Subject: 17 g digital servo with metal gears

Hello,

We sell radio-controlled aeroplanes, cars and boats. In the faster models, hard landings and kerbs strip the plastic gears of small servos. We want a 17 g digital position servo with metal gears, at a middle price, 100,000 a year.

It must drop into the mounts our customers already have: a 29.0 x 13.5 mm cut-out, with two fixing screws 34.6 mm apart on the centre line, through 3.0 mm holes. It may be tipped in lead end first. Allow at most 20 mm below the mounting face, 35 mm overall height and 45 mm overall length. Without its lead it may not pass 20 g. Horns have a 23-tooth spline, 5.8 mm across, and an M2.5 centre screw.

Supply is 4.8 to 6.0 V from the receiver, at no more than 1.5 A. We need 0.304 N m at stall on 4.8 V (3.1 kg on a 10 mm arm) and 0.353 N m on 6 V, for a few seconds at a time. Unloaded speed on 6 V is 462 degrees a second, and travel is 155 degrees. The position reading should resolve 0.25 degrees. The lead must be at least 230 mm long, with the usual three-way receiver plug at 2.54 mm pitch, and must stand being tugged.

It works in a dry radio compartment up to 60 °C, with vibration and some dust. Owners should be able to open it with a screwdriver and change gears.

Our manufacturing partner moulds plastics and metal powders, die casts, stamps, turns, mills, grinds, heat treats, cuts film and assembles electronics. Its gear hobs start at module 0.3 and its reamers at 2 mm. Motors, bearings and fasteners can be bought.

Regards,
Purchasing, model accessories

---

**What the numbers ask of motor and ratio**

The cut-out leaves a case of about 28.5 x 13.0 mm. With 1.0 mm walls the inside is 26.5 x 11.0 mm, so no gear can be much over 10.6 mm across.

A brushed N10 motor, 12 mm long and 10 mm over its flats, fits that width. It gives 3.09 mN m an ampere above 0.06 A. With lead and bridge the circuit has 5.8 ohm:

- On 6 V: 3.09 x (6/5.8 - 0.06) = 3.0 mN m.
- On 4.8 V: 3.09 x (4.8/5.8 - 0.06) = 2.4 mN m.

I assume 65% gear efficiency. The torque on 4.8 V then needs a ratio of at least 0.304/(0.00237 x 0.65) = 197. The speed on 6 V allows at most 17,500/77 = 227. I choose 204:1.

**Folding the gears into 26.5 mm**

| Choice | Taken | Alternative, and why it loses |
|---|---|---|
| Gear axes | Two pins; gears 1 and 3 share one | A pin for each gear: 25.9 of centres + 5.3 wheel radius + 6 motor radius = 37.2 mm |
| Meshes | Four | Three: a 12-tooth last pinion needs a 71-tooth wheel, which at 10.6 mm means module 0.15 instead of 0.35 and about 2.4 times the root stress |
| Middle pin | Held in deck and cover | Held in the deck only: 2.1 GPa in bending instead of 0.40 |
| Output bearings | Two ball bearings | Moulded bushes: their wear would open the last mesh |
| Case | Three shells round a fixed deck | Two shells and a loose deck: one more joint between the gear centres |

The output stands half a case width from the cable end. The middle pin is 7.175 mm from it and the end pin 6.375 mm further. The motor axis is 6.0 mm from the middle pin, so it lies almost under the end pin. A hood in the deck therefore covers the motor pinion and carries the end pin. Each wheel lies above the one before it, and the gears drop on one by one.

**Tooth loads from motor to horn**

These are tangential forces at 0.353 N m, with about 10% lost in each mesh. The motor's full stall on 6 V, about 0.40 N m, raises them by 13%.

| Mesh | Teeth | Module | Face, mm | Force, N |
|---|---|---|---|---|
| Motor to gear 1 | 9:51 | 0.2 | 1.1 | 2.6 |
| Gear 1 to gear 2 | 10:41 | 0.25 | 0.8 | 10 |
| Gear 2 to gear 3 | 11:40 | 0.25 | 1.6 | 32 |
| Gear 3 to output | 12:29 | 0.35 | 2.6 | 70 |

The last force is 0.353/0.005075. On the flanks it gives 0.418 x √(74/2.6 x 200,000/0.51), about 1,400 MPa. That calls for steel hardened to 50 HRC and rules out plastic. The first wheel carries little and runs fast, and acetal would be quieter there. But it would be the weakest gear, with an estimated 52 MPa at its roots at stall, so this wheel is steel too, in one piece with its pinion. The first flanks then see 0.418 x √(2.8/1.1 x 200,000/0.26), about 580 MPa. That would dent soft 316, so the motor pinion is 17-4PH steel, left unaged for the press fit.

The pinions have positive profile shift, because 9 to 12 plain teeth would be undercut. The wheels have as much negative shift, which keeps the centres standard.

Gear 3 loads the middle pin with 70 and 32 N. Held at both ends, the 1.47 mm pin sees 124 N mm over a section modulus of 0.31 mm³, or 0.40 GPa. A hardened pin takes that.

**The output shaft**

At the top of the spline the horn pulls 35 N on a 10 mm arm, 16.95 mm above the middle of the lower bearing. The mesh pushes 74 N at 8.45 mm, and the bearings are 11.4 mm apart. At worst the upper one carries (35 x 16.95 + 74 x 8.45)/11.4 = 107 N, and 121 N at the motor's full stall. The supplier must confirm the 121 N as a static load.

The upper bearing is 6 x 10 x 2.5 mm, since its bore must pass over the 5.8 mm spline when the cover goes on. The lower one is 3 x 6 x 2.5 mm and sits in the deck. Between them the stem is 3.5 mm thick and clears the wheel of gear 1 by 0.2 mm.

The potentiometer is directly under the output and its shaft turns with it, so gear play doesn't enter the reading. Four small ribs in the keyed socket take up the play on its shaft.

**Making gears this small**

Three of the four meshes are finer than the hobs, and the bores are smaller than the reamers. The pinions of gears 1 to 3 also stand directly on their wheels, which leaves a hob no run-out. At 100,000 a year, metal injection moulding forms teeth and bore in one tool. Bores are gauged to -0.025/+0.035 mm after hardening.

| Piece | Material | Process |
|---|---|---|
| Middle case, top cover, bottom cover | PA6-GF30 | Injection moulded, 0.5° draft |
| Output gear | Stainless steel 420 | Metal injection moulded; thread turned, wheel hardened, journals ground |
| Gears 1 to 3 | Stainless steel 420 | Metal injection moulded, hardened |
| Motor pinion | Stainless steel 17-4PH | Metal injection moulded, left unaged for the press fit |
| Strain relief | TPE | Moulded |
| Labels, badge; motor pad | PET film; foam | Die cut |
| Control board | FR4 | Etched, placed and reflowed |

Motor, bearings, pins, screws, potentiometer and plug are bought.

**Board, wires and lead**

The board lies under the potentiometer, whose three pins are soldered through it. A controller reads the wiper to 12 bits and drives an H-bridge. Two 0.5 mm wires cross under the board to the motor tags.

The lead is 260 mm long, with three 1.2 mm cores. It leaves through a soft strain relief at the lower seam, whose channel narrows to 1.0 mm to grip the cores.

**Closing it, and opening it again**

1. Press the lower bearing and both pins into the deck.
2. Push in the motor with its pinion, then the potentiometer, from below, and screw the potentiometer down.
3. Drop on gears 1, 2 and 3, then the output gear.
4. Grease the teeth and lower the top cover with its bearing. The lips stand 2.3 mm high and guide it before the pins enter, over the last 1.85 mm.
5. Hold the cover on and turn the servo over. Fit the board and solder it from the open base. Seat the strain relief and add the bottom cover with the motor's foam pad.
6. Drive four 1.4 x 21 mm screws, then stick on labels and badge.

The pins are pressed into the deck with 1.2% of interference and slide in the cover with 0.03 mm of play, so that they stay put when an owner lifts the cover. Even a light press of 0.8% in the cover would be too much, because the deck sockets are shorter, 1.0 and 1.3 mm against 1.85 mm. Grip goes with interference times length: the end pin would have 1.2 x 1.0 = 1.2 in the deck and 0.8 x 1.85 = 1.5 in the cover, and would come away with the cover. On a 0.97 mm pin 0.8% is also only 0.008 mm, less than moulded sockets scatter. The end pin's press in the deck is itself only 0.012 mm, so that socket still needs size limits. That the deck alone holds the pins is to be tested. The labels end short of both seams.

**Check against the brief**

- Cut-out: met; 28.5 x 13.3 mm over the labels, in 29.0 x 13.5. Tipping in past the strain relief needs √(28.5² + 4.2²) = 28.8 mm in a thin panel. In a thicker one the relief must bend; to be tested.
- Fixing holes, 3.0 mm and 34.6 mm apart: met.
- Depth, height, length: met; 18.0, 31.2 and 39.4 mm, of 20, 35 and 45. The screw heads stand 0.1 mm proud of the base, which is included.
- Mass under 20 g: not shown; I estimate about 18.9 g with the plug, too close to call before a servo is weighed. That is about 1.9 g over the nominal 17 g.
- Metal gears: met; all of them are steel. Hard landings are to be tested, and so are the motor pinion's wear and press fit.
- Horn spline and M2.5 screw: met; 23 teeth, 5.8 mm across, and an M2.5 thread 4.5 mm deep.
- Stall torque: missed at 60 °C. Cold, it is to be tested: I calculate 0.31 N m on 4.8 V and 0.40 N m on 6 V, but the margin on 4.8 V is thin: the gears must reach 63% efficiency, and I assume 65%. At 60 °C the winding rises from 5.4 to 6.2 ohm, which leaves 0.272 and 0.346 N m of the 0.304 and 0.353 needed, before stalling heats it further. The motor must have under 4.8 ohm cold, at the same torque per ampere; the model doesn't have it yet. It would give about 0.45 N m cold on 6 V, for which the gears and the upper bearing must be checked again.
- Speed: to be tested. I calculate 512 degrees a second on 6 V before gear drag, which may take up to 50 of them.
- Current: met at stall; 6/5.4 = 1.1 A at the motor, of 1.5 A. A motor of 4.8 ohm would draw 1.25 A. Reversing from full speed could draw 2 A, so the firmware must brake first; to be tested.
- Travel: the 330 degree track covers 155 degrees; the firmware is to be tested.
- Resolution: the converter's step is 330/4096 = 0.08 degrees, of 0.25. Noise on the wiper isn't counted, and must be measured with the motor running.
- Lead length and plug: met; about 247 of the 260 mm are free, against 230, and the three ways are 2.54 mm apart. Tugging: to be tested.
- 60 °C, vibration and dust: to be tested. The case has no seals.
- Opening with a screwdriver: met; four screws free the covers.
- Changing gears: gears 1 to 3 and the output gear lift off. Going back on, the output gear pushes on the potentiometer, which only its two screws then hold; whether they bear it is to be tested. Missed for the motor pinion, which is pressed on a soldered motor. A plug-in motor would need a connector and a new board, so I ask the buyer: may this pinion be changed with its motor, by someone who can solder?
- Middle price: not costed; this must be done before release.

**A soldered motor**

The model that follows has no plug-in motor. The buyer's answer on the motor pinion holds up its release, since a no would alter the board.

**Weak spots I accept**

- The steel wheel of gear 1 is noisier than an acetal one, and about 0.5 g heavier.
- The flank stress suits brief stalls, not endless full load.
- With the motor held, the horn has about 1.9 degrees of play, by estimate. About 0.5 of them come from the pins' sliding fit in the cover.
- Moulded bores and seats scatter. With an acetal wheel I would expect about 1% of a lot to have a rough first mesh. Steel teeth give less, so the share may be higher and has still to be estimated. That stays open; too high a share calls for closer seats. Every servo is run before packing.
- There is no brake; without motor current, only friction holds the position.

design.py (build123d, millimetres) builds the pieces and their assembly, and ends with product, the parts list, where each made piece names the folder of its shop programs. Part 1 of 2:

FILE: design.py
"""Digital 17 g servo with metal gears, 4.8 to 6 V, 0.35 N m.

The pieces are drawn with X along the case from the cable end to the motor end, Y across it and Z
from the base up the output shaft."""
import math
from collections import namedtuple

from build123d import *


# Case
CASE_L, CASE_W, HEIGHT = 28.5, 13.0, 31.1
CORNER_R, EDGE_R, BLEND_R, ROOT_R = 0.9, 0.3, 0.2, 0.3
WALL, DRAFT = 1.0, 0.5
LID_Z, SEAM_Z = 2.8, 17.9
SCREW_X, SCREW_Y = 12.6, 4.85
SCREW_D, SCREW_L, SCREW_HOLE, PILOT_D, PILOT_DEPTH = 1.4, 21.0, 1.6, 1.1, 4.7
HEAD_D, HEAD_H, CROSS_L, CROSS_W = 2.7, 1.1, 1.6, 0.4
LIP_T, LIP_PLAY, LEAD_IN, BREAK, MOULD_PLAY = 0.8, 0.05, 0.3, 0.1, 0.1
LIP_H, LIP_X, LIP_L = 2.3, 9.9, 2.0  # the lips guide the top cover before the pins enter it

# Top cover
ROOF_Z, EAVES_Z, RIDGE_X, RIDGE_R = 26.0, 23.5, 2.3, 6.0
EAR_T, EAR_TIP_X, EAR_KNEE_X, EAR_TAPER, EAR_R = 1.6, 19.7, 15.9, 30, 1.5
MOUNT_X, MOUNT_D, SLOT_NECK, SLOT_MOUTH = 17.3, 3.0, 2.4, 3.4
PAD_X0, PAD_X1, PAD_W, PAD_Z, PAD_R = -13.6, 0.9, 11.7, 26.5, 0.8
BOSS_D, BOSS_Z, BOSS_R = 11.2, 27.6, 0.5
BLOCK_X0, BLOCK_X1, BLOCK_W, BLOCK_Z, BLOCK_R = 2.7, 11.6, 10.9, 26.2, 1.3
BADGE_L, BADGE_W, BADGE_R, BADGE_DEPTH = 6.9, 8.9, 0.6, 0.1  # shallow field for the badge on the block
BLOCK_X = (BLOCK_X0 + BLOCK_X1) / 2
COVER_BOSS_R, CEILING_Z, SHAFT_HOLE, RING_RELIEF_D = 1.3, 24.6, 6.3, 7.4

# Bottom cover, strain relief and label
RECESS_R, RECESS_DEPTH = 1.5, 1.0
DIMPLE_X, DIMPLE_D, DIMPLE_DEPTH, PIP_D = -1.0, 1.9, 0.25, 0.8
RELIEF_L, RELIEF_W, RELIEF_TIP_W, RELIEF_H, RELIEF_R = 5.4, 6.2, 5.4, 2.8, 0.6
NECK_W, NECK_H, FLANGE_T, FLANGE_H = 5.0, 2.4, 0.9, 3.4
NOTCH_H, GRIP_H = 2.1, 1.0  # the shells squeeze the neck, and its narrowed channel grips the lead
LABEL_L, LABEL_H, LABEL_T, LABEL_R = 26.4, 14.8, 0.15, 0.8

# Gear train, 204:1. The pinions have positive profile shift and the wheels as much negative; the backlash comes off the wheels,
# tip_cut (in modules) shortens the teeth of the smallest pinions to leave them a land, and root_cut deepens the pinions' roots to clear the wheels' tips.
Mesh = namedtuple("Mesh", "module pinion wheel shift tip_cut root_cut face backlash")
MESH_1 = Mesh(0.2, 9, 51, 0.45, 0.1, 0.15, 1.1, 0.04)
MESH_2 = Mesh(0.25, 10, 41, 0.45, 0.05, 0.05, 0.8, 0.04)
MESH_3 = Mesh(0.25, 11, 40, 0.35, 0, 0.1, 1.6, 0.04)
MESH_4 = Mesh(0.35, 12, 29, 0.3, 0, 0.1, 2.6, 0.035)
PRESSURE_ANGLE, DEDENDUM, ROOT_ARC_H = 20, 1.25, 0.57  # the last two in modules; the wheels' roots blend into their flanks
WHEEL_GAP, END_FLOAT, THRUST_H, THRUST_D, RUNNING_PLAY = 0.2, 0.15, 0.1, 2.6, 0.05
MIDDLE_BORE, END_BORE, PIN_PLAY, FINE_LEAD_IN = 1.5, 1.0, 0.03, 0.15
BORE_BAND = (-0.025, 0.035)  # limits of the gears' bores after hardening
MIDDLE_ZONE, SEAT_ZONE = 0.085, 0.1  # position of the middle pin's socket in the deck, and of the other seats in deck and top cover
MIDDLE_PIN_D, END_PIN_D = MIDDLE_BORE - PIN_PLAY, END_BORE - PIN_PLAY
MIDDLE_PIN_L, END_PIN_L, PIN_BOSS_WALL, SKIN = 11.7, 7.0, 0.9, 0.5
DECK_PRESS = 0.012  # interference for each mm of a pin's diameter; the cover slides over the pins, which stay in the deck when it is lifted
BEARING_PRESS = 0.04
MOTOR_PINION_L, GEAR_2_L = 1.5, 4.0

OUT_X = -CASE_L / 2 + CASE_W / 2
MIDDLE_X = OUT_X + MESH_4.module * (MESH_4.pinion + MESH_4.wheel) / 2
END_X = MIDDLE_X + MESH_3.module * (MESH_3.pinion + MESH_3.wheel) / 2
MOTOR_X = MIDDLE_X + MESH_1.module * (MESH_1.pinion + MESH_1.wheel) / 2

# Each wheel lies above the one before it, so that the gears drop on one by one. All are drawn at the lower end of their float.
DECK_Z, MOTOR_Z, WELL_Z, WELL_D = 16.7, 13.7, 15.4, 10.75  # underside of the deck, seat of the motor, and the well of gear 1
HOOD_D, HOOD_BORE, HOOD_ROOM_Z, HOOD_Z = 5.2, 3.2, 16.9, 18.4  # the hood over the motor pinion carries the end pin
MIDDLE_PIN_Z, END_PIN_Z = MOTOR_Z + SKIN, HOOD_ROOM_Z + SKIN
GEAR_1_Z = WELL_Z + THRUST_H
WHEEL_1_Z = WELL_Z + WHEEL_GAP
WHEEL_2_Z = HOOD_Z + THRUST_H
WHEEL_3_Z = WHEEL_2_Z + MESH_2.face + WHEEL_GAP
WHEEL_4_Z = WHEEL_3_Z + MESH_3.face + WHEEL_GAP
TRAIN_TOP_Z = WHEEL_4_Z + MESH_4.face
MOTOR_PINION_Z = HOOD_ROOM_Z - WHEEL_GAP - MOTOR_PINION_L
GEAR_1_L = WHEEL_3_Z - GEAR_1_Z
GEAR_3_L = TRAIN_TOP_Z - WHEEL_3_Z

# Output gear and its bearings (bore, outside, width)
UPPER_BEARING, LOWER_BEARING = (6.0, 10.0, 2.5), (3.0, 6.0, 2.5)  # MR106 and MR63
UPPER_Z, LOWER_Z = 24.3, WELL_Z - LOWER_BEARING[2]
STEM_D, COLLAR_D, JOURNAL_PLAY = 3.5, 6.7, 0.005  # both journals are g5
COLLAR_Z = UPPER_Z - END_FLOAT
UPPER_JOURNAL_D, LOWER_JOURNAL_D = UPPER_BEARING[0] - JOURNAL_PLAY, LOWER_BEARING[0] - JOURNAL_PLAY
HORN_GAP = 0.3  # the horn seats on the end of the journal, this far above the cover
SPLINE_Z = BOSS_Z + HORN_GAP
SPLINE_TEETH, SPLINE_D, SPLINE_ROOT_D, SPLINE_FOOT, SPLINE_ANGLE, SPLINE_CHAMFER = 23, 5.8, 5.2, 0.62, 30, 0.25  # 23T servo horn spline
HORN_SCREW_D, HORN_PITCH, HORN_THREAD_L, HORN_DRILL_L, HORN_SINK_D = 2.5, 0.45, 4.5, 6.0, 3.0  # M2.5
KEY_D, KEY_T, KEY_DEPTH, KEY_END_ROOM = 1.7, 1.1, 2.2, 0.4  # the potentiometer's flatted shaft
KEY_MOUTH_D, KEY_MOUTH_L = 2.2, 0.9
KEY_RIB_D, KEY_RIB_PITCH, KEY_BITE = 0.3, 0.8, 0.015  # it slides between four ribs, which leave it no play
WHEEL_RECESS_D, RECESS_DRAFT, HUB_3_D, RECESS_3_DEPTH, RECESS_4_DEPTH = 7.2, 10, 3.2, 0.6, 1.4  # the two heavy wheels are cored out from below
DRILL_POINT = 118
OUTPUT_L = HEIGHT - LOWER_Z

# Motor, potentiometer and board
MOTOR_D, MOTOR_FLATS, MOTOR_L, MOTOR_BOSS_D, MOTOR_BOSS_H, MOTOR_CAP_H, MOTOR_SHAFT_D = 12.0, 10.0, 12.0, 4.0, 0.7, 0.4, 1.0  # N10 can
TAG_X, TAG_Y, TAG_L, TAG_W, TAG_T, TAG_RISE = 5.9, 3.5, 2.0, 1.0, 0.2, 0.2
PINION_BORE, KNURL_D, KNURL_ROOT_D, KNURL_RIBS = 0.8, 0.85, 0.76, 12  # straight knurl on the shaft's stepped end
PILOT_PLAY, CRUSH_X, CRUSH_D, CRUSH_L, CRUSH_BITE = 0.02, 2.3, 1.2, 6.0, 0.04  # the boss centres the motor, and ribs grip its flats
FOAM_W, FOAM_T, FOAM_HOLE_D, FOAM_R = 8.0, 1.0, 4.5, 1.0  # the pad behind the motor is squeezed to 0.7
POT_D, POT_FLATS, POT_H, POT_BUSH_D, POT_BUSH_H, POT_SHAFT_D, POT_END_PLAY = 9.8, 8.8, 4.0, 4.4, 1.7, 2.0, 0.3
POT_Z, POT_PIN_X, POT_PIN_PITCH, POT_PIN_D, POT_PIN_DROP, POT_PIN_L = 10.9, 5.9, 1.3, 0.6, 3.4, 4.7
POT_LUG_Y, POT_LUG_D, POT_LUG_T, POT_BOSS_D, POT_SCREW_L, POT_PILOT_DEPTH = 3.1, 2.6, 1.5, 3.0, 5.0, 4.0
COLUMN_R, RIB_T, RIB_SPAN, REAR_RIB_X = 1.55, 0.9, 2.8, -2.2
BOARD_Z, BOARD_T, BOARD_W, BOARD_X0, BOARD_GAP = 3.4, 0.8, 10.7, -12.1, 0.15
BOARD_X1 = MOTOR_X - MOTOR_D / 2 - BOARD_GAP
WIRE_HOLE_D, MOTOR_HOLE_Y, LEAD_PAD_X, LEAD_PAD_PITCH = 0.8, 3.9, -10.3, 1.27

# Lead and plug
CORE_D = 1.2
WIRE_D, WIRE_BOW = 0.5, 0.8
PLUG_L, PLUG_W, PLUG_T, PLUG_PITCH, PLUG_KEY = 14.0, 7.8, 2.6, 2.54, 0.6  # JR receiver plug
CONTACT_L, CONTACT_W, PLUG_PIN, PLUG_NOSE = 10.0, 1.6, 0.7, 0.8  # for 0.64 square pins
LATCH_X, LATCH_L = 7.0, 2.5
PLUG_X, PLUG_Z, PLUG_TURN = -11.5, 31.8, -3
# Each row: X, Y, Z of the yellow core, then of the brown one; the red core runs between them.
LEAD_COIL = [
    (-22.8, -1.4, 1.6, -23.0, 0.9, 1.7), (-24.6, -1.8, -1.6, -25.1, 0.6, -1.4), (-24.5, -2.0, -6.3, -25.2, 0.3, -6.1),
    (-22.6, -1.0, -11.0, -23.5, 1.0, -10.5), (-19.0, 1.3, -13.7, -20.1, 3.1, -13.0), (-14.8, 3.7, -13.1, -16.3, 5.2, -12.2),
    (-12.1, 5.0, -9.7, -14.0, 5.8, -8.7), (-12.2, 4.9, -5.7, -14.0, 5.8, -4.9), (-14.6, 3.7, -1.4, -15.1, 5.7, -0.5),
    (-16.8, 3.7, 4.5, -16.6, 5.4, 5.9), (-19.9, 0.5, 7.4, -20.6, 2.1, 9.0), (-24.2, -2.5, 6.6, -25.5, -1.0, 7.9),
    (-27.6, -3.8, 3.5, -29.0, -2.2, 4.5), (-29.4, -3.0, -1.0, -30.5, -1.1, 0.1), (-29.2, -0.9, -5.5, -29.9, 1.1, -4.4),
    (-26.5, 1.2, -8.7, -27.1, 3.1, -7.3), (-21.7, 3.2, -10.2, -22.5, 4.8, -8.6), (-16.8, 4.3, -8.6, -18.0, 5.7, -7.2),
    (-15.1, 4.0, -4.6, -16.2, 5.7, -3.6), (-17.0, 4.0, 0.4, -17.1, 5.7, 1.7), (-19.7, 3.5, 4.7, -19.2, 4.4, 6.8),
    (-24.1, 0.4, 5.9, -24.5, 1.2, 8.0), (-28.6, -0.7, 3.7, -29.5, 0.6, 5.4), (-30.4, 1.1, 0.3, -30.9, 2.8, 1.8),
    (-28.3, 3.5, -3.2, -28.3, 5.0, -1.3), (-23.9, 4.2, -4.4, -24.1, 5.7, -2.5), (-20.7, 3.8, -2.2, -20.5, 5.8, -1.0),
    (-20.3, 3.9, 2.0, -19.1, 5.7, 2.7), (-21.9, 4.2, 7.5, -20.1, 5.4, 8.4), (-22.5, 1.5, 11.8, -21.4, 2.5, 13.7),
    (-25.7, -1.2, 13.3, -25.8, 0.0, 15.2), (-30.1, -1.0, 11.9, -30.6, 0.4, 13.8), (-31.9, 1.2, 8.8, -32.4, 2.8, 10.5),
    (-30.2, 3.8, 5.8, -30.5, 5.0, 7.8), (-26.3, 5.2, 5.2, -27.2, 5.7, 7.2), (-22.9, 5.6, 7.3, -24.4, 5.7, 9.1),
    (-21.1, 5.7, 11.1, -22.9, 5.7, 12.5), (-19.4, 4.1, 14.3, -21.2, 4.7, 15.9), (-19.5, -0.1, 16.7, -20.7, 0.7, 18.6),
    (-22.0, -4.9, 17.6, -22.6, -4.1, 19.8), (-27.1, -6.5, 17.6, -27.2, -5.6, 19.7), (-31.3, -3.3, 16.4, -31.1, -2.4, 18.7),
    (-31.5, 1.1, 14.9, -31.5, 2.1, 17.1), (-28.3, 4.2, 13.8, -28.7, 5.0, 16.0), (-23.9, 4.9, 15.1, -25.0, 5.8, 17.1),
    (-20.8, 3.6, 19.8, -22.3, 4.9, 21.0), (-19.3, 1.7, 25.1, -20.9, 3.0, 26.4), (-17.8, 2.4, 28.3, -19.0, 2.8, 30.3),
    (-15.2, 4.1, 29.6, -15.8, 4.2, 33.1),
]

# Ratings: the greatest travel, the stall torques on 4.8 and 6 V, and the speed without load on 6 V
TRAVEL, STALL_4V8, STALL_6V, TOP_SPEED = 155, 0.304, 0.353, 462
HORN_ARM, PAYLOAD_KG = 10.0, 3.1

ON_BASE = (Align.CENTER, Align.CENTER, Align.MIN)
HANGING = (Align.CENTER, Align.CENTER, Align.MAX)
SCREWS = [(sx * SCREW_X, sy * SCREW_Y) for sx in (-1, 1) for sy in (-1, 1)]
POT_SCREWS = [(REAR_RIB_X, side * POT_LUG_Y) for side in (-1, 1)]
SLOPE = math.tan(math.radians(DRAFT))
HALF_THICK = CASE_W / 2 + LABEL_T


def level(z):
    return Plane.XY.offset(z)


def plan(z, length, width, radius, x=0.0):
    """A rectangle with round corners at the height z."""
    with BuildSketch(level(z)) as sketch:
        with Locations((x, 0)):
            RectangleRounded(length, width, radius)
    return sketch.sketch


def disc(z, diameter, x=0.0):
    with BuildSketch(level(z)) as sketch:
        with Locations((x, 0)):
            Circle(diameter / 2)
    return sketch.sketch


def corners(z, radius):
    """The four corners of the case, each rounded about its screw."""
    size = 4 * radius
    with BuildSketch(level(z)) as sketch:
        with Locations(*[(x + math.copysign(radius, x), y + math.copysign(radius, y)) for x, y in SCREWS]):
            RectangleRounded(size, size, radius)
    return sketch.sketch


def room(z, boss_r):
    """The inside of a shell at its mouth, between the four screw bosses."""
    with BuildSketch(level(z)) as sketch:
        Rectangle(CASE_L - 2 * WALL, CASE_W - 2 * WALL)
        add(corners(0, boss_r), mode=Mode.SUBTRACT)
        on_wall = [v for v in sketch.vertices() if max(abs(v.X) - CASE_L / 2, abs(v.Y) - CASE_W / 2) > -WALL - 0.001]
        fillet(on_wall, ROOT_R)
    return sketch.sketch


def tapered(sketch, height, angle=DRAFT):
    """The sketch extruded up, or down if the height is negative, with draft on its sides."""
    way = (0, 0, math.copysign(1, height))
    with BuildPart() as prism:
        extrude(sketch, abs(height), dir=way)
        sides = [f for f in prism.faces() if abs(f.normal_at().Z) < 0.5]
        draft(sides, Plane((0, 0, sketch.center().Z), z_dir=way), angle)
    return prism.part


def pinion_of(mesh):
    """Module, teeth, profile shift, addendum and dedendum in modules, and what is taken off each tooth's thickness."""
    return mesh.module, mesh.pinion, mesh.shift, 1 - mesh.tip_cut, DEDENDUM + mesh.root_cut, 0


def wheel_of(mesh):
    return mesh.module, mesh.wheel, -mesh.shift, 1, DEDENDUM, mesh.backlash


def tip_d(module, count, shift, addendum, *_):
    return module * (count + 2 * (addendum + shift))


def teeth(z, module, count, shift, addendum, dedendum, backlash, phase=0.0):
    """The outline of an involute gear with fully rounded roots; its first tooth stands phase pitches from +X."""
    alpha = math.radians(PRESSURE_ANGLE)
    pitch_r = module * count / 2
    base_r, tip_r, root_r = pitch_r * math.cos(alpha), pitch_r + module * (shift + addendum), pitch_r + module * (shift - dedendum)
    thickness = module * (math.pi / 2 + 2 * shift * math.tan(alpha)) - backlash

    def half_angle(r):
        pressure = math.acos(min(base_r / r, 1))
        return thickness / 2 / pitch_r + math.tan(alpha) - alpha - math.tan(pressure) + pressure

    def point(r, a):
        return r * math.cos(a), r * math.sin(a)

    start_r = max(base_r, root_r + ROOT_ARC_H * module)
    radii = [start_r + (tip_r - start_r) * share for share in (0, 0.15, 0.4, 0.7, 1)]
    step = 2 * math.pi / count
    foot = half_angle(start_r)
    with BuildLine() as tooth:
        for side in (-1, 1):
            Spline([point(r, side * half_angle(r)) for r in radii])
        ThreePointArc([point(tip_r, side * half_angle(tip_r)) for side in (-1, 0, 1)])
        ThreePointArc(point(start_r, foot), point(root_r, step / 2), point(start_r, step - foot))
    with BuildSketch(level(z)) as sketch:
        make_face([edge.rotate(Axis.Z, 360 * (k + phase) / count) for k in range(count) for edge in tooth.edges()])
    return sketch.sketch


def turned(*points):
    """Half the section of a turned piece, from (diameter, z) pairs."""
    with BuildSketch(Plane.XZ) as sketch:
        with BuildLine():
            Polyline([(d / 2, z) for d, z in points], close=True)
        make_face()
    return sketch.sketch


def mouth(z, diameter, x=0.0, y=0.0, up=1, size=LEAD_IN):
    """The lead-in of a bore that opens at the height z."""
    return Solid.make_cone(diameter / 2 + size, diameter / 2 - size, 2 * size, Plane((x, y, z), z_dir=(0, 0, -up)))


def point_l(diameter):
    """The length of a drill's point."""
    return diameter / 2 / math.tan(math.radians(DRILL_POINT / 2))


def above_roof(drop):
    """Side view of all that lies over the cover's roof, lowered by drop."""
    fall = (ROOF_Z - EAVES_Z) / (CASE_L / 2 - RIDGE_X)
    with BuildSketch(Plane.XZ) as sketch:
        with BuildLine():
            Polyline((-CASE_L, ROOF_Z - drop), (RIDGE_X, ROOF_Z - drop), (CASE_L, ROOF_Z - drop - fall * (CASE_L - RIDGE_X)),
                     (CASE_L, HEIGHT), (-CASE_L, HEIGHT), close=True)
        make_face()
        fillet([v for v in sketch.vertices() if abs(v.X - RIDGE_X) < 0.001], RIDGE_R)
    return sketch.sketch


def make_top_cover():
    # Place, diameter and upper end of each pin, and the face of its boss
    sockets = [(MIDDLE_X, MIDDLE_PIN_D, MIDDLE_PIN_Z + MIDDLE_PIN_L, TRAIN_TOP_Z + END_FLOAT),
               (END_X, END_PIN_D, END_PIN_Z + END_PIN_L, HOOD_Z + GEAR_2_L + END_FLOAT)]
    with BuildPart() as gear_room:
        add(tapered(room(SEAM_Z, COVER_BOSS_R), ROOF_Z - SEAM_Z))
        extrude(above_roof(WALL), CASE_W, both=True, mode=Mode.SUBTRACT)
        with Locations((PAD_X1, 0, CEILING_Z)):  # the roof is thicker round the bearing and the middle pin
            Box(CASE_L, CASE_W, ROOF_Z, align=(Align.MAX, Align.CENTER, Align.MIN), mode=Mode.SUBTRACT)
        extrude(plan(EAVES_Z - WALL, BLOCK_X1 - BLOCK_X0 - 2 * WALL, BLOCK_W - 2 * WALL, ROOT_R, BLOCK_X),
                BLOCK_Z - BADGE_DEPTH - EAVES_Z, taper=DRAFT)
        for x, diameter, _, boss_z in sockets:
            extrude(disc(boss_z, diameter + 2 * PIN_BOSS_WALL, x), ROOF_Z - boss_z, taper=-DRAFT, mode=Mode.SUBTRACT)

    with BuildPart() as cover:
        # Body with its falling roof
        extrude(plan(SEAM_Z, CASE_L, CASE_W, CORNER_R), BOSS_Z - SEAM_Z, taper=DRAFT)
        extrude(above_roof(0), CASE_W, both=True, mode=Mode.SUBTRACT)
        rim = [e for e in cover.edges() if e.bounding_box().min.Z > SEAM_Z + 1 and e.bounding_box().size.Y < CASE_W - CORNER_R]
        fillet(rim, EDGE_R)

        # Ears, with their upper edges blended
        with BuildPart() as flange:
            tip_y = CASE_W / 2 - (EAR_TIP_X - EAR_KNEE_X) * math.tan(math.radians(EAR_TAPER))
            ear = [(EAR_KNEE_X, -CASE_W / 2), (EAR_TIP_X, -tip_y), (EAR_TIP_X, tip_y), (EAR_KNEE_X, CASE_W / 2)]
            with BuildSketch(level(SEAM_Z)) as ears:
                Polygon(*ear, *[(-x, -y) for x, y in ear], align=None)
                fillet(ears.vertices(), EAR_R)
            extrude(amount=EAR_T, taper=DRAFT)
            fillet(flange.edges().group_by(Axis.Z)[-1], BLEND_R)
        with BuildSketch(level(SEAM_Z)):
            with PolarLocations(MOUNT_X, 2):
                Circle(MOUNT_D / 2)
                neck, tip = MOUNT_D / 4, EAR_TIP_X - MOUNT_X
                Polygon((neck, -SLOT_NECK / 2), (tip, -SLOT_MOUTH / 2), (tip, SLOT_MOUTH / 2), (neck, SLOT_NECK / 2), align=None)
        extrude(amount=EAR_T, mode=Mode.SUBTRACT)

        # Pad, bearing boss and the block over gear 2
        with BuildPart() as pad:
            extrude(plan(ROOF_Z - WALL, PAD_X1 - PAD_X0, PAD_W, PAD_R, (PAD_X0 + PAD_X1) / 2), PAD_Z - ROOF_Z + WALL, taper=DRAFT)
            fillet(pad.edges().group_by(Axis.Z)[-1], BLEND_R)
        with BuildPart() as boss:
            extrude(disc(ROOF_Z, BOSS_D, OUT_X), BOSS_Z - ROOF_Z, taper=DRAFT)
            fillet(boss.edges().group_by(Axis.Z)[-1], BOSS_R)
        with BuildPart() as block:
            extrude(plan(EAVES_Z, BLOCK_X1 - BLOCK_X0, BLOCK_W, BLOCK_R, BLOCK_X), BLOCK_Z - EAVES_Z, taper=DRAFT)
            fillet(block.edges().group_by(Axis.Z)[-1], EDGE_R)
        extrude(plan(BLOCK_Z, BADGE_L, BADGE_W, BADGE_R, BLOCK_X), -BADGE_DEPTH, mode=Mode.SUBTRACT)

        # Gear room, bearing seat, pin sockets and screw pilots
        add(gear_room.part, mode=Mode.SUBTRACT)
        extrude(disc(UPPER_Z, UPPER_BEARING[1] - BEARING_PRESS, OUT_X), UPPER_BEARING[2], mode=Mode.SUBTRACT)
        extrude(disc(UPPER_Z, RING_RELIEF_D, OUT_X), UPPER_BEARING[2] + MOULD_PLAY, mode=Mode.SUBTRACT)
        extrude(disc(UPPER_Z, SHAFT_HOLE, OUT_X), BOSS_Z - UPPER_Z, mode=Mode.SUBTRACT)
        add(mouth(CEILING_Z, UPPER_BEARING[1] - BEARING_PRESS, OUT_X, up=-1), mode=Mode.SUBTRACT)
        for x, diameter, top, boss_z in sockets:
            extrude(disc(boss_z, diameter + PIN_PLAY, x), top + MOULD_PLAY - boss_z, mode=Mode.SUBTRACT)
            add(mouth(boss_z, diameter + PIN_PLAY, x, up=-1, size=FINE_LEAD_IN), mode=Mode.SUBTRACT)
        with Locations(*[(x, y, SEAM_Z) for x, y in SCREWS]):
            Cylinder(PILOT_D / 2, PILOT_DEPTH, align=ON_BASE, mode=Mode.SUBTRACT)
        add([mouth(SEAM_Z, PILOT_D, x, y, up=-1) for x, y in SCREWS], mode=Mode.SUBTRACT)
    return cover.part


def pinion_room():
    """The pilot for the motor's boss and the room of its pinion, which opens sideways into the well of gear 1."""
    pilot_d, pilot_z = MOTOR_BOSS_D + PILOT_PLAY, MOTOR_Z + MOTOR_BOSS_H + WHEEL_GAP
    with BuildPart() as hollow:
        extrude(disc(MOTOR_Z, pilot_d, MOTOR_X), pilot_z - MOTOR_Z)
        add(mouth(MOTOR_Z, pilot_d, MOTOR_X, up=-1, size=FINE_LEAD_IN))
        extrude(disc(pilot_z, HOOD_BORE, MOTOR_X), HOOD_ROOM_Z - pilot_z)
    return hollow.part


def crush_rib():
    """A round rib with a pointed nose; it hangs from its origin."""
    tip_d, nose_l = CRUSH_D - 2 * SLOPE * CRUSH_L, CRUSH_D
    with BuildPart() as rib:
        revolve(turned((0, 0), (CRUSH_D, 0), (tip_d, -CRUSH_L), (0, -CRUSH_L - nose_l)), Axis.Z)
    return rib.part


def make_middle_case():
    with BuildPart() as lower_room:
        add(tapered(room(LID_Z, COLUMN_R), DECK_Z - LID_Z))
        # Floor of the well, boss of the middle pin, and the motor's seat with four ribs that grip its flats
        add(tapered(disc(DECK_Z, WELL_D + 2 * WALL, MIDDLE_X), WELL_Z - WALL - DECK_Z), mode=Mode.SUBTRACT)
        with BuildSketch(level(DECK_Z)) as seats:
            with Locations((MIDDLE_X, 0)):
                Circle(MIDDLE_PIN_D / 2 + WALL)
            with Locations((MOTOR_X, 0)):
                Circle(MOTOR_BOSS_D / 2 + WALL)
                with GridLocations(2 * CRUSH_X, 1, 2, 1):
                    Rectangle(CRUSH_D + BREAK, CASE_W)
        add([tapered(seat, MOTOR_Z - DECK_Z) for seat in seats.sketch.faces()], mode=Mode.SUBTRACT)
        with Locations((MOTOR_X, 0, MOTOR_Z)):
            with GridLocations(2 * CRUSH_X, MOTOR_FLATS - 2 * CRUSH_BITE + CRUSH_D, 2, 2):
                add(crush_rib(), mode=Mode.SUBTRACT)
        # Housing of the lower bearing, which ends in the potentiometer's seat
        add(tapered(disc(DECK_Z, LOWER_BEARING[1] + 2 * (WALL + BREAK), OUT_X), POT_Z - DECK_Z), mode=Mode.SUBTRACT)
        # Ribs that guide the potentiometer and seat the board, and the bosses of the potentiometer's screws
        rib_l = DECK_Z - BOARD_Z - BOARD_T
        rib_t, rib_y = RIB_T + 2 * SLOPE * rib_l, POT_FLATS / 2 + MOULD_PLAY - SLOPE * (DECK_Z - POT_Z) + WALL
        rib_places = (OUT_X - RIB_SPAN / 2, OUT_X + RIB_SPAN / 2, REAR_RIB_X)
        with BuildSketch(level(DECK_Z)) as ribs:
            with Locations(*[(x, side * rib_y) for x in rib_places for side in (-1, 1)]):
                Rectangle(rib_t, 2 * WALL)
        add([tapered(rib, -rib_l) for rib in ribs.sketch.faces()], mode=Mode.SUBTRACT)
        with BuildSketch(level(DECK_Z)) as gussets:
            with Locations(*[(x, 0) for x in rib_places]):
                Rectangle(rib_t, CASE_W)
            with Locations(*POT_SCREWS):
                Circle(POT_BOSS_D / 2)
        add([tapered(gusset, POT_Z - DECK_Z) for gusset in gussets.sketch.faces()], mode=Mode.SUBTRACT)

    with BuildPart() as case:
        extrude(plan(LID_Z, CASE_L, CASE_W, CORNER_R), SEAM_Z - LID_Z, taper=DRAFT)
        add(lower_room.part, mode=Mode.SUBTRACT)
        with Locations((-CASE_L / 2, 0, LID_Z)):  # notch for the strain relief
            Box(3 * WALL, NECK_W, NOTCH_H, mode=Mode.SUBTRACT)

        # Gear deck: the hood, the well of gear 1 with its thrust face, and the sockets of the two pins
        extrude(disc(SEAM_Z, HOOD_D, END_X), HOOD_Z - SEAM_Z, taper=DRAFT)
        extrude(disc(WELL_Z, WELL_D, MIDDLE_X), HOOD_Z - WELL_Z, mode=Mode.SUBTRACT)
        extrude(disc(WELL_Z, THRUST_D, MIDDLE_X), THRUST_H)
        add(pinion_room(), mode=Mode.SUBTRACT)
        for x, diameter, floor, top in ((MIDDLE_X, MIDDLE_PIN_D, MIDDLE_PIN_Z, GEAR_1_Z), (END_X, END_PIN_D, END_PIN_Z, HOOD_Z)):
            extrude(disc(floor, diameter * (1 - DECK_PRESS), x), top - floor, mode=Mode.SUBTRACT)
            add(mouth(top, diameter * (1 - DECK_PRESS), x, size=FINE_LEAD_IN), mode=Mode.SUBTRACT)

        # Seats of the lower bearing and the potentiometer's bush
        extrude(disc(LOWER_Z, LOWER_BEARING[1] - BEARING_PRESS, OUT_X), SEAM_Z - LOWER_Z, mode=Mode.SUBTRACT)
        extrude(disc(WELL_Z, LOWER_BEARING[1] + 2 * LEAD_IN, OUT_X), SEAM_Z - WELL_Z, mode=Mode.SUBTRACT)
        add(mouth(WELL_Z, LOWER_BEARING[1] - BEARING_PRESS, OUT_X), mode=Mode.SUBTRACT)
        extrude(disc(POT_Z, POT_BUSH_D + MOULD_PLAY, OUT_X), LOWER_Z - POT_Z, mode=Mode.SUBTRACT)
        add(mouth(POT_Z, POT_BUSH_D + MOULD_PLAY, OUT_X, up=-1), mode=Mode.SUBTRACT)
        with Locations(*[(x, y, POT_Z) for x, y in POT_SCREWS]):
            Cylinder(PILOT_D / 2, POT_PILOT_DEPTH, align=ON_BASE, mode=Mode.SUBTRACT)
        add([mouth(POT_Z, PILOT_D, x, y, up=-1) for x, y in POT_SCREWS], mode=Mode.SUBTRACT)

        # Lips that locate the top cover
        lip_x, lip_y = (size / 2 - WALL - LIP_PLAY - LIP_T / 2 for size in (CASE_L, CASE_W))
        with BuildPart() as lips:
            with Locations((0, 0, SEAM_Z)):
                with GridLocations(2 * lip_x, 1, 2, 1):
                    Box(LIP_T, SCREW_Y, LIP_H, align=ON_BASE)
                with GridLocations(2 * LIP_X, 2 * lip_y, 2, 2):
                    Box(LIP_L, LIP_T, LIP_H, align=ON_BASE)
            chamfer(lips.edges().group_by(Axis.Z)[-1], LEAD_IN)

        with Locations(*[(x, y, LID_Z) for x, y in SCREWS]):
            Cylinder(SCREW_HOLE / 2, SEAM_Z - LID_Z, align=ON_BASE, mode=Mode.SUBTRACT)
    return case.part


def make_bottom_cover():
    with BuildPart() as cover:
        add(tapered(plan(LID_Z, CASE_L, CASE_W, CORNER_R), -LID_Z))
        extrude(corners(0, RECESS_R), RECESS_DEPTH, mode=Mode.SUBTRACT)
        base = cover.faces().sort_by(Axis.Z)[0]
        fillet(base.edges(), EDGE_R)
        ledges = cover.edges().filter_by_position(Axis.Z, RECESS_DEPTH - 0.001, RECESS_DEPTH + 0.001)
        fillet([e for e in ledges if max(abs(e.center().X) - SCREW_X, abs(e.center().Y) - SCREW_Y) > WALL], BREAK)
        with BuildSketch():
            with Locations((DIMPLE_X, 0)):
                Circle(DIMPLE_D / 2)
                Circle(PIP_D / 2, mode=Mode.SUBTRACT)
        extrude(amount=DIMPLE_DEPTH, mode=Mode.SUBTRACT)

        # Tray, whose floor backs the motor's pad
        add(tapered(room(LID_Z, RECESS_R + LIP_T), WALL - LID_Z), mode=Mode.SUBTRACT)
        with Locations((-CASE_L / 2, 0, LID_Z)):  # notch for the strain relief
            Box(3 * WALL, NECK_W, NOTCH_H, mode=Mode.SUBTRACT)

        # Lips that locate it in the middle case; those along the sides stop just short of the board
        lip_x, lip_y = (size / 2 - WALL - LIP_PLAY for size in (CASE_L, CASE_W))
        lip_start = -SCREW_X + COLUMN_R + ROOT_R + MOULD_PLAY
        for top, reach in ((BOARD_Z - BOARD_GAP, 0), (LID_Z, LIP_T / 2)):
            with BuildSketch(level(WALL)):
                with Locations(*[((lip_start + BOARD_X1) / 2, side * (lip_y + (reach - LIP_T) / 2)) for side in (-1, 1)]):
                    Rectangle(BOARD_X1 - lip_start, LIP_T + reach)
                with Locations((lip_x + (reach - LIP_T) / 2, 0)):
                    Rectangle(LIP_T + reach, SCREW_Y + WALL)
            extrude(amount=top - WALL)
        chamfer(cover.edges().group_by(Axis.Z)[-1], FINE_LEAD_IN)

        with Locations(*SCREWS):
            Cylinder(SCREW_HOLE / 2, LID_Z, align=ON_BASE, mode=Mode.SUBTRACT)
    return cover.part


def lead_channel(length):
    """The way of the lead through the strain relief, from the inner face of its flange to that length outside the wall."""
    with BuildPart() as channel:
        for height, depth in ((CORE_D, -length), (GRIP_H, WALL + LIP_PLAY + FLANGE_T)):
            with BuildSketch(Plane.YZ):
                SlotOverall(2 * CORE_D + height, height)
            extrude(amount=depth)
    return channel.part


def make_strain_relief():
    """Origin: the middle of the notch, on the outside of the end wall."""
    with BuildPart() as relief:
        with BuildSketch():
            Polygon((0, -RELIEF_W / 2), (0, RELIEF_W / 2), (-RELIEF_L, RELIEF_TIP_W / 2), (-RELIEF_L, -RELIEF_TIP_W / 2), align=None)
        extrude(amount=RELIEF_H / 2, both=True)
        fillet([e for e in relief.edges() if e.center().X < -0.1], RELIEF_R)
        with BuildSketch(Plane.YZ):  # neck
            Rectangle(NECK_W, NECK_H)
        extrude(amount=WALL + LIP_PLAY)
        with BuildSketch(Plane.YZ.offset(WALL + LIP_PLAY)):  # flange inside the wall
            RectangleRounded(NECK_W, FLANGE_H, ROOT_R)
        extrude(amount=FLANGE_T)
        add(lead_channel(RELIEF_L), mode=Mode.SUBTRACT)
    return relief.part


def make_label():
    with BuildPart() as label:
        extrude(plan(0, LABEL_L, LABEL_H, LABEL_R), LABEL_T)
    return label.part


def make_badge():
    with BuildPart() as badge:
        extrude(plan(0, BADGE_L - 2 * MOULD_PLAY, BADGE_W - 2 * MOULD_PLAY, BADGE_R), LABEL_T)
    return badge.part


def make_motor_pad():
    with BuildPart() as pad:  # drawn at its free thickness
        extrude(plan(0, FOAM_W, FOAM_W, FOAM_R), FOAM_T)
        extrude(disc(0, FOAM_HOLE_D), FOAM_T, mode=Mode.SUBTRACT)
    return pad.part


def output_body(stock=0.0):
    """The output gear without its thread; the moulded blank has stock on its journals."""
    lower_d, upper_d = LOWER_JOURNAL_D + 2 * stock, UPPER_JOURNAL_D + 2 * stock
    shaft = [(0, LOWER_Z), (LOWER_JOURNAL_D - LEAD_IN, LOWER_Z), (lower_d, LOWER_Z + LEAD_IN), (lower_d, WELL_Z), (STEM_D, WELL_Z), (STEM_D, TRAIN_TOP_Z),
             (COLLAR_D, TRAIN_TOP_Z), (COLLAR_D, COLLAR_Z), (upper_d, COLLAR_Z), (upper_d, SPLINE_Z - LEAD_IN), (SPLINE_D, SPLINE_Z), (0, SPLINE_Z)]
    with BuildPart() as gear:
        # Wheel, cored out from below
        extrude(teeth(WHEEL_4_Z - LOWER_Z, *wheel_of(MESH_4)), MESH_4.face)
        extrude(disc(WHEEL_4_Z - LOWER_Z, WHEEL_RECESS_D), RECESS_4_DEPTH, taper=RECESS_DRAFT, mode=Mode.SUBTRACT)
        # Shaft with its two journals; the stem passes the wheels of gears 3 and 1
        revolve(turned(*[(d, z - LOWER_Z) for d, z in shaft]), Axis.Z)
        with BuildPart():
            with BuildSketch(level(SPLINE_Z - LOWER_Z)):
                Circle(SPLINE_ROOT_D / 2)
                with PolarLocations(SPLINE_ROOT_D / 2 - BREAK, SPLINE_TEETH):
                    Trapezoid(SPLINE_FOOT, (SPLINE_D - SPLINE_ROOT_D) / 2 + BREAK, 90 - SPLINE_ANGLE, rotation=-90, align=(Align.CENTER, Align.MIN))
            extrude(amount=HEIGHT - SPLINE_Z)
            revolve(turned((SPLINE_D - 2 * SPLINE_CHAMFER, OUTPUT_L), (SPLINE_D + 2 * SPLINE_CHAMFER, OUTPUT_L - 2 * SPLINE_CHAMFER),
                           (SPLINE_D + 2 * SPLINE_CHAMFER, OUTPUT_L)), Axis.Z, mode=Mode.SUBTRACT)
        # Keyed socket for the potentiometer's shaft; its conical mouth also ramps the ribs
        with BuildSketch():
            add(key(0, RUNNING_PLAY))
            with GridLocations(KEY_RIB_PITCH, KEY_T - 2 * KEY_BITE + KEY_RIB_D, 2, 2):
                Circle(KEY_RIB_D / 2, mode=Mode.SUBTRACT)
        extrude(amount=KEY_DEPTH, mode=Mode.SUBTRACT)
        Cone(KEY_MOUTH_D / 2, (KEY_T - BREAK) / 2, KEY_MOUTH_L, align=ON_BASE, mode=Mode.SUBTRACT)
    return gear.part


def key(z, play=0.0):
    """The section of the potentiometer's shaft, made larger by play."""
    with BuildSketch(level(z)) as sketch:
        Circle((KEY_D + play) / 2)
        Rectangle(2 * KEY_D, KEY_T + play, mode=Mode.INTERSECT)
    return sketch.sketch


def make_output_gear():
    core_d = HORN_SCREW_D - HORN_PITCH
    thread_z, drill_z = OUTPUT_L - HORN_THREAD_L, OUTPUT_L - HORN_DRILL_L
    with BuildPart() as gear:
        add(output_body())
        # Thread for the horn screw
        revolve(turned((0, drill_z - point_l(core_d)), (core_d, drill_z), (core_d, thread_z), (HORN_SCREW_D, thread_z),
                       (HORN_SCREW_D, OUTPUT_L - (HORN_SINK_D - HORN_SCREW_D) / 2), (HORN_SINK_D, OUTPUT_L), (0, OUTPUT_L)), Axis.Z, mode=Mode.SUBTRACT)
    return gear.part


def gear_bore(diameter, length, lead_in):
    """A moulded bore with a lead-in at its lower end, where the pin or shaft enters."""
    with BuildPart() as bore:
        revolve(turned((0, 0), (diameter + 2 * lead_in, 0), (diameter, lead_in), (diameter, length), (0, length)), Axis.Z)
    return bore.part


def make_motor_pinion():
    with BuildPart() as pinion:
        extrude(teeth(0, *pinion_of(MESH_1)), MOTOR_PINION_L)
        add(gear_bore(PINION_BORE, MOTOR_PINION_L, FINE_LEAD_IN), mode=Mode.SUBTRACT)
    return pinion.part


def make_gear_1():
    foot = WHEEL_1_Z - GEAR_1_Z
    with BuildPart() as gear:
        extrude(disc(0, THRUST_D), foot)
        extrude(teeth(foot, *wheel_of(MESH_1)), MESH_1.face)
        extrude(teeth(foot + MESH_1.face, *pinion_of(MESH_2)), GEAR_1_L - foot - MESH_1.face)
        add(gear_bore(MIDDLE_BORE, GEAR_1_L, FINE_LEAD_IN), mode=Mode.SUBTRACT)
    return gear.part


def make_gear_2():
    with BuildPart() as gear:  # the pinion runs on past its mesh, so that both tooth forces act within the bore
        extrude(disc(0, THRUST_D), THRUST_H)
        extrude(teeth(THRUST_H, *wheel_of(MESH_2)), MESH_2.face)
        extrude(teeth(THRUST_H + MESH_2.face, *pinion_of(MESH_3)), GEAR_2_L - THRUST_H - MESH_2.face)
        add(gear_bore(END_BORE, GEAR_2_L, LEAD_IN), mode=Mode.SUBTRACT)
    return gear.part


def make_gear_3():
    with BuildPart() as gear:
        extrude(teeth(0, *wheel_of(MESH_3)), MESH_3.face)
        extrude(disc(0, WHEEL_RECESS_D), RECESS_3_DEPTH, taper=RECESS_DRAFT, mode=Mode.SUBTRACT)
        extrude(disc(0, HUB_3_D), RECESS_3_DEPTH, taper=-RECESS_DRAFT)
        extrude(teeth(MESH_3.face, *pinion_of(MESH_4), phase=0.5), GEAR_3_L - MESH_3.face)
        add(gear_bore(MIDDLE_BORE, GEAR_3_L, FINE_LEAD_IN), mode=Mode.SUBTRACT)
    return gear.part


def board_outline():
    with BuildSketch() as outline:
        with Locations(((BOARD_X0 + BOARD_X1) / 2, 0)):
            Rectangle(BOARD_X1 - BOARD_X0, BOARD_W)
        add(corners(0, COLUMN_R + BOARD_GAP), mode=Mode.SUBTRACT)
    return outline.sketch


POT_HOLES = [(OUT_X + POT_PIN_X, k * POT_PIN_PITCH) for k in (-1, 0, 1)]
MOTOR_HOLES = [(OUT_X + POT_PIN_X, side * MOTOR_HOLE_Y) for side in (-1, 1)]


def make_control_board():
    with BuildPart() as board:
        extrude(board_outline(), BOARD_T)
        with Locations(*POT_HOLES, *MOTOR_HOLES):
            Cylinder(WIRE_HOLE_D / 2, BOARD_T, align=ON_BASE, mode=Mode.SUBTRACT)
    return board.part


# Bought parts

def make_screw(length):
    with BuildPart() as screw:
        Cylinder(HEAD_D / 2, HEAD_H, align=ON_BASE)
        fillet(screw.edges().sort_by(Axis.Z)[-1], HEAD_H * 0.6)
        revolve(turned((0, 0), (SCREW_D, 0), (SCREW_D, PILOT_D - length), (SCREW_D / 4, -length), (0, -length)), Axis.Z)
        with BuildPart(mode=Mode.SUBTRACT):
            with Locations((0, 0, HEAD_H)):
                Cone(CROSS_W / 2, CROSS_L / 2, HEAD_H * 0.8, align=HANGING)
            with BuildSketch():
                Rectangle(CROSS_L, CROSS_W)
                Rectangle(CROSS_W, CROSS_L)
            extrude(amount=HEAD_H, mode=Mode.INTERSECT)
    return screw.part


def make_pin(diameter, length):
    with BuildPart() as pin:
        Cylinder(diameter / 2, length, align=ON_BASE)
        chamfer(pin.edges().filter_by(GeomType.CIRCLE), FINE_LEAD_IN)
    return pin.part


def make_inner_ring(bore, outside, width):
    with BuildPart() as ring:
        Cylinder((bore + (outside - bore) / 4) / 2, width, align=ON_BASE)
        Cylinder(bore / 2, width, align=ON_BASE, mode=Mode.SUBTRACT)
    return ring.part


def make_outer_ring(bore, outside, width):
    land_d, shield_d, back = outside - (outside - bore) / 4, bore + (outside - bore) / 4 + BREAK, 2 * BREAK
    with BuildPart() as ring:
        revolve(turned((land_d, 0), (outside - 2 * BREAK, 0), (outside, BREAK), (outside, width - BREAK), (outside - 2 * BREAK, width), (land_d, width),
                       (land_d, width - back), (shield_d, width - back), (shield_d, back), (land_d, back)), Axis.Z)
    return ring.part


def make_motor():
    """Origin: the middle of the front face."""
    with BuildPart() as motor:
        with BuildSketch():
            Circle(MOTOR_D / 2)
            Rectangle(MOTOR_D, MOTOR_FLATS, mode=Mode.INTERSECT)
        extrude(amount=-MOTOR_L)
        fillet(motor.edges().group_by(Axis.Z)[-1], EDGE_R)
        with Locations((0, 0, MOTOR_BOSS_H)):
            Cylinder(MOTOR_BOSS_D / 2, MOTOR_BOSS_H + MOTOR_L + MOTOR_CAP_H, align=HANGING)
            Cylinder((MOTOR_SHAFT_D + RUNNING_PLAY) / 2, MOTOR_L, align=HANGING, mode=Mode.SUBTRACT)
        with Locations(*[(-TAG_X, side * TAG_Y, TAG_RISE - MOTOR_L) for side in (-1, 1)]):
            Box(TAG_L, TAG_W, TAG_T, align=(Align.MIN, Align.CENTER, Align.CENTER))
    return motor.part


def make_motor_shaft():
    """The pinion is pressed over the knurl, down to the step."""
    foot_z, step_z = MOTOR_BOSS_H + END_FLOAT - MOTOR_L, MOTOR_PINION_Z - MOTOR_Z
    tip_z = step_z + MOTOR_PINION_L
    seat_z = step_z + FINE_LEAD_IN - (MOTOR_SHAFT_D - PINION_BORE) / 2
    with BuildPart() as shaft:
        with BuildSketch(level(seat_z)):
            Polygon(*[Vector((KNURL_ROOT_D if k % 2 else KNURL_D) / 2, 0).rotate(Axis.Z, 180 * k / KNURL_RIBS) for k in range(2 * KNURL_RIBS)], align=None)
        extrude(amount=tip_z - seat_z)
        revolve(turned((KNURL_D - 2 * FINE_LEAD_IN, tip_z), (MOTOR_SHAFT_D, tip_z), (MOTOR_SHAFT_D, tip_z - 2 * FINE_LEAD_IN)), Axis.Z, mode=Mode.SUBTRACT)
        revolve(turned((0, foot_z), (MOTOR_SHAFT_D, foot_z), (MOTOR_SHAFT_D, seat_z), (0, seat_z + MOTOR_SHAFT_D / 2)), Axis.Z)
    return shaft.part


def make_potentiometer():
    """Origin: the middle of the face that it is seated on."""
    with BuildPart() as pot:
        with BuildSketch():
            Circle(POT_D / 2)
            Rectangle(POT_D, POT_FLATS, mode=Mode.INTERSECT)
        extrude(amount=-POT_H)
        with BuildSketch():
            for x, y in POT_SCREWS:
                hole = Vector(x - OUT_X, y)
                SlotCenterPoint(hole / 2, hole, POT_LUG_D)
                with Locations(hole):
                    Circle(SCREW_HOLE / 2, mode=Mode.SUBTRACT)
        extrude(amount=-POT_LUG_T)
        Cylinder(POT_BUSH_D / 2, POT_BUSH_H, align=ON_BASE)
        extrude(disc(POT_BUSH_H, POT_SHAFT_D + RUNNING_PLAY), -POT_H, mode=Mode.SUBTRACT)
        # Three pins leave its side and are bent down to the board
        for _, y in POT_HOLES:
            with BuildLine() as pin:
                FilletPolyline((POT_FLATS / 2, y, -POT_PIN_DROP), (POT_PIN_X, y, -POT_PIN_DROP), (POT_PIN_X, y, -POT_PIN_DROP - POT_PIN_L), radius=POT_PIN_D)
            with BuildSketch(Plane(pin.line @ 0, z_dir=pin.line % 0)):
                Circle(POT_PIN_D / 2)
            sweep(path=pin.line)
    return pot.part

def make_potentiometer_shaft():
    with BuildPart() as shaft:
        extrude(disc(POT_BUSH_H, POT_SHAFT_D), POT_END_PLAY - POT_H)
        extrude(key(POT_BUSH_H), LOWER_Z + KEY_DEPTH - KEY_END_ROOM - POT_Z - POT_BUSH_H)
        chamfer(shaft.edges().group_by(Axis.Z)[-1], FINE_LEAD_IN)
    return shaft.part


PLUG_WAYS = [k * PLUG_PITCH for k in (-1, 0, 1)]


def make_plug_housing():
    """Origin: the middle of the end where the lead enters."""
    with BuildPart() as housing:
        Box(PLUG_L, PLUG_W, PLUG_T, align=(Align.MIN, Align.CENTER, Align.CENTER))
        chamfer(housing.edges().filter_by(Axis.X).group_by(Axis.Z)[-1], PLUG_KEY)
        for size, length in ((CONTACT_W, PLUG_L - PLUG_NOSE), (PLUG_PIN + LEAD_IN + MOULD_PLAY, PLUG_L)):
            with BuildSketch(Plane.YZ):
                with Locations(*[(y, 0) for y in PLUG_WAYS]):
                    Rectangle(size, size)
            extrude(amount=length, mode=Mode.SUBTRACT)
        with Locations(*[(LATCH_X, y, 0) for y in PLUG_WAYS]):
            Box(LATCH_L, CONTACT_W, PLUG_T, align=HANGING, mode=Mode.SUBTRACT)
    return housing.part


def make_plug_contact():
    with BuildPart() as contact:
        with BuildSketch(Plane.YZ):
            Rectangle(CONTACT_W, CONTACT_W)
        extrude(amount=CONTACT_L)
        with BuildSketch(Plane.YZ.offset(CONTACT_L)):
            Rectangle(PLUG_PIN, PLUG_PIN)
        extrude(amount=-CONTACT_L / 2, mode=Mode.SUBTRACT)
    return contact.part


if __name__ == "__main__":
    LAY = Location(Plane(origin=(0, 0, HALF_THICK), x_dir=(0, -1, 0), z_dir=(1, 0, 0)))
    LABEL_Z = (LID_Z + SEAM_Z) / 2
    LABEL_Y = CASE_W / 2 - SLOPE * (LABEL_Z - LID_Z)
    PLUG = Location((PLUG_X, HALF_THICK - PLUG_T / 2, PLUG_Z), (90, 0, PLUG_TURN))
    CONTACT_X = PLUG_L - PLUG_NOSE - CONTACT_L

    def place(x=0.0, y=0.0, z=0.0, turn=(0, 0, 0)):
        return LAY * Location((x, y, z), turn)

    def at(x, y, z):
        return [round(v, 3) for v in place(x, y, z).position]

    def way(x, y, z):
        return [round(v, 3) for v in place(x, y, z).position - LAY.position]

    case_screw, pot_screw, label, plug_contact = make_screw(SCREW_L), make_screw(POT_SCREW_L), make_label(), make_plug_contact()
    assembly = Compound(children=[
        place() * make_middle_case(),  # Middle case-1
        place() * make_top_cover(),  # Top cover-1
        place() * make_bottom_cover(),  # Bottom cover-1
        *[place(x, y, RECESS_DEPTH, (180, 0, 0)) * case_screw for x, y in SCREWS],  # Case screw
        place(-CASE_L / 2, 0, LID_Z) * make_strain_relief(),  # Strain relief-1
        place(0, -LABEL_Y, LABEL_Z, (90 - DRAFT, 0, 0)) * label,  # Label-1
        place(0, LABEL_Y, LABEL_Z, (DRAFT - 90, 0, 0)) * label,  # Label-2
        place(BLOCK_X, 0, BLOCK_Z - BADGE_DEPTH) * make_badge(),  # Badge-1
        place(OUT_X, 0, LOWER_Z) * make_output_gear(),  # Output gear-1
        place(OUT_X, 0, UPPER_Z) * make_inner_ring(*UPPER_BEARING),  # Upper bearing inner ring-1
        place(OUT_X, 0, UPPER_Z) * make_outer_ring(*UPPER_BEARING),  # Upper bearing outer ring-1
        place(OUT_X, 0, LOWER_Z) * make_inner_ring(*LOWER_BEARING),  # Lower bearing inner ring-1
        place(OUT_X, 0, LOWER_Z) * make_outer_ring(*LOWER_BEARING),  # Lower bearing outer ring-1
        place(MIDDLE_X, 0, MIDDLE_PIN_Z) * make_pin(MIDDLE_PIN_D, MIDDLE_PIN_L),  # Middle pin-1
        place(END_X, 0, END_PIN_Z) * make_pin(END_PIN_D, END_PIN_L),  # End pin-1
        place(MIDDLE_X, 0, WHEEL_3_Z) * make_gear_3(),  # Gear 3-1
        place(END_X, 0, HOOD_Z) * make_gear_2(),  # Gear 2-1
        place(MIDDLE_X, 0, GEAR_1_Z) * make_gear_1(),  # Gear 1-1
        place(MOTOR_X, 0, MOTOR_PINION_Z) * make_motor_pinion(),  # Motor pinion-1
        place(MOTOR_X, 0, MOTOR_Z) * make_motor(),  # Motor-1
        place(MOTOR_X, 0, MOTOR_Z) * make_motor_shaft(),  # Motor shaft-1
        place(MOTOR_X, 0, WALL) * make_motor_pad(),  # Motor pad-1
        place(OUT_X, 0, POT_Z) * make_potentiometer(),  # Potentiometer-1
        place(OUT_X, 0, POT_Z) * make_potentiometer_shaft(),  # Potentiometer shaft-1
        *[place(x, y, POT_Z - POT_LUG_T, (180, 0, 0)) * pot_screw for x, y in POT_SCREWS],  # Potentiometer screw
        place(0, 0, BOARD_Z) * make_control_board(),  # Control board-1
        LAY * PLUG * make_plug_housing(),  # Plug housing-1
        *[LAY * PLUG * Location((CONTACT_X, y, 0)) * plug_contact for y in PLUG_WAYS],  # Plug contact
    ])

    UP, DOWN = way(0, 0, 1), way(0, 0, -1)

    def lead_core(side, finish):
        """One core of the lead, from its pad through the strain relief and the loops to its contact. side: -1 yellow, 0 red, 1 brown."""
        inside = [Vector(LEAD_PAD_X, side * CORE_D, LID_Z), Vector(-CASE_L / 2 - RELIEF_L, side * CORE_D, LID_Z)]
        loops = [Vector(row[:3]) + (Vector(row[3:]) - Vector(row[:3])) * (side + 1) / 2 for row in LEAD_COIL]
        in_plug = [(PLUG * Location((x, side * PLUG_PITCH, 0))).position for x in (0, CONTACT_X)]
        chain = [inside[-1], *loops, in_plug[0]]
        headings = [(b - a).normalized() + (c - b).normalized() for a, b, c in zip(chain, chain[1:], chain[2:])]
        through = [*[(p, inside[1] - inside[0]) for p in inside], *zip(loops, headings), *[(p, in_plug[1] - in_plug[0]) for p in in_plug]]
        return {"d": CORE_D, "finish": finish, "through": [["case", at(*p), way(*heading.normalized())] for p, heading in through]}

    def motor_wire(hole, dip, finish):
        """From its hole across under the board to the far tag, with slack; one wire dips under the other."""
        x, y = hole
        side, tag_z = math.copysign(1, y), MOTOR_Z - MOTOR_L + TAG_RISE
        return {"d": WIRE_D, "finish": finish, "through": [
            ["case", at(x, y, BOARD_Z + BOARD_T), DOWN], ["case", at(x, y, BOARD_Z), DOWN],
            ["case", at(x - WIRE_BOW / 2, side * 2 * WIRE_BOW, tag_z - dip), way(0, -side, 0)],
            ["case", at(x - WIRE_BOW / 2, -side * WIRE_BOW, tag_z - dip), way(0, -side, 0)],
            ["case", at(MOTOR_X - TAG_X, -side * TAG_Y, tag_z), way(1, 0, 0)]]}

    def axis(name, x):
        return {"name": name, "type": "hinge", "on": "case", "moves": name, "at": at(x, 0, SEAM_Z), "axis": UP}

    def gearing(follows, drive, mesh, pinion, wheel):
        return {"follows": follows, "drive": drive, "ratio": -mesh.wheel / mesh.pinion, "between": [pinion, wheel]}

    SEAM_FACE = [0, CASE_W / 2 - WALL / 2, SEAM_Z]
    MIDDLE_SEAT = [MIDDLE_X, 0, GEAR_1_Z - SKIN]
    OUTER_SEATS = [[OUT_X, 0, WELL_Z - SKIN], [END_X, 0, HOOD_Z - SKIN], [MOTOR_X, 0, MOTOR_Z + SKIN]]
    COVER_SEATS = [[MIDDLE_X, 0, MIDDLE_PIN_Z + MIDDLE_PIN_L - SKIN], [OUT_X, 0, UPPER_Z + UPPER_BEARING[2] / 2], [END_X, 0, END_PIN_Z + END_PIN_L - SKIN]]
    SHELL = {"material": "PA6-GF30", "finish": "black plastic"}
    # The steel gears are metal injection moulded with their bores, spline and key, since no hob or reamer is fine enough for these
    GEAR = {"material": "stainless steel 420", "finish": "stainless steel"}
    FILM = {"material": "PET", "finish": "black plastic"}
    UPPER = {"bought": "miniature ball bearing MR106, 6 x 10 x 2.5", "material": "bearing steel 100Cr6", "finish": "steel"}
    LOWER = {"bought": "miniature ball bearing MR63ZZ, 3 x 6 x 2.5", "material": "bearing steel 100Cr6", "finish": "steel"}
    PIN = {"material": "bearing steel 100Cr6", "finish": "steel"}
    MOTOR = {"bought": "brushed DC motor N10, can 10 x 12 x 12, shaft 1 with a knurled 0.8 end, 6 V, 17500 rpm, 5.4 ohm, stall 3.2 mN m at 1.1 A", "material": "steel", "finish": "zinc steel"}
    POT = {"bought": "servo potentiometer 5k linear, 330 degrees, endless, flatted shaft, two lugs, three board pins"}
    RECEIVER_PLUG = {"bought": "JR servo plug, 3 crimp sockets at 2.54, 6 V 3 A"}

    product = {
        "name": "17 g metal-gear digital servo",
        "yearly": 100000,
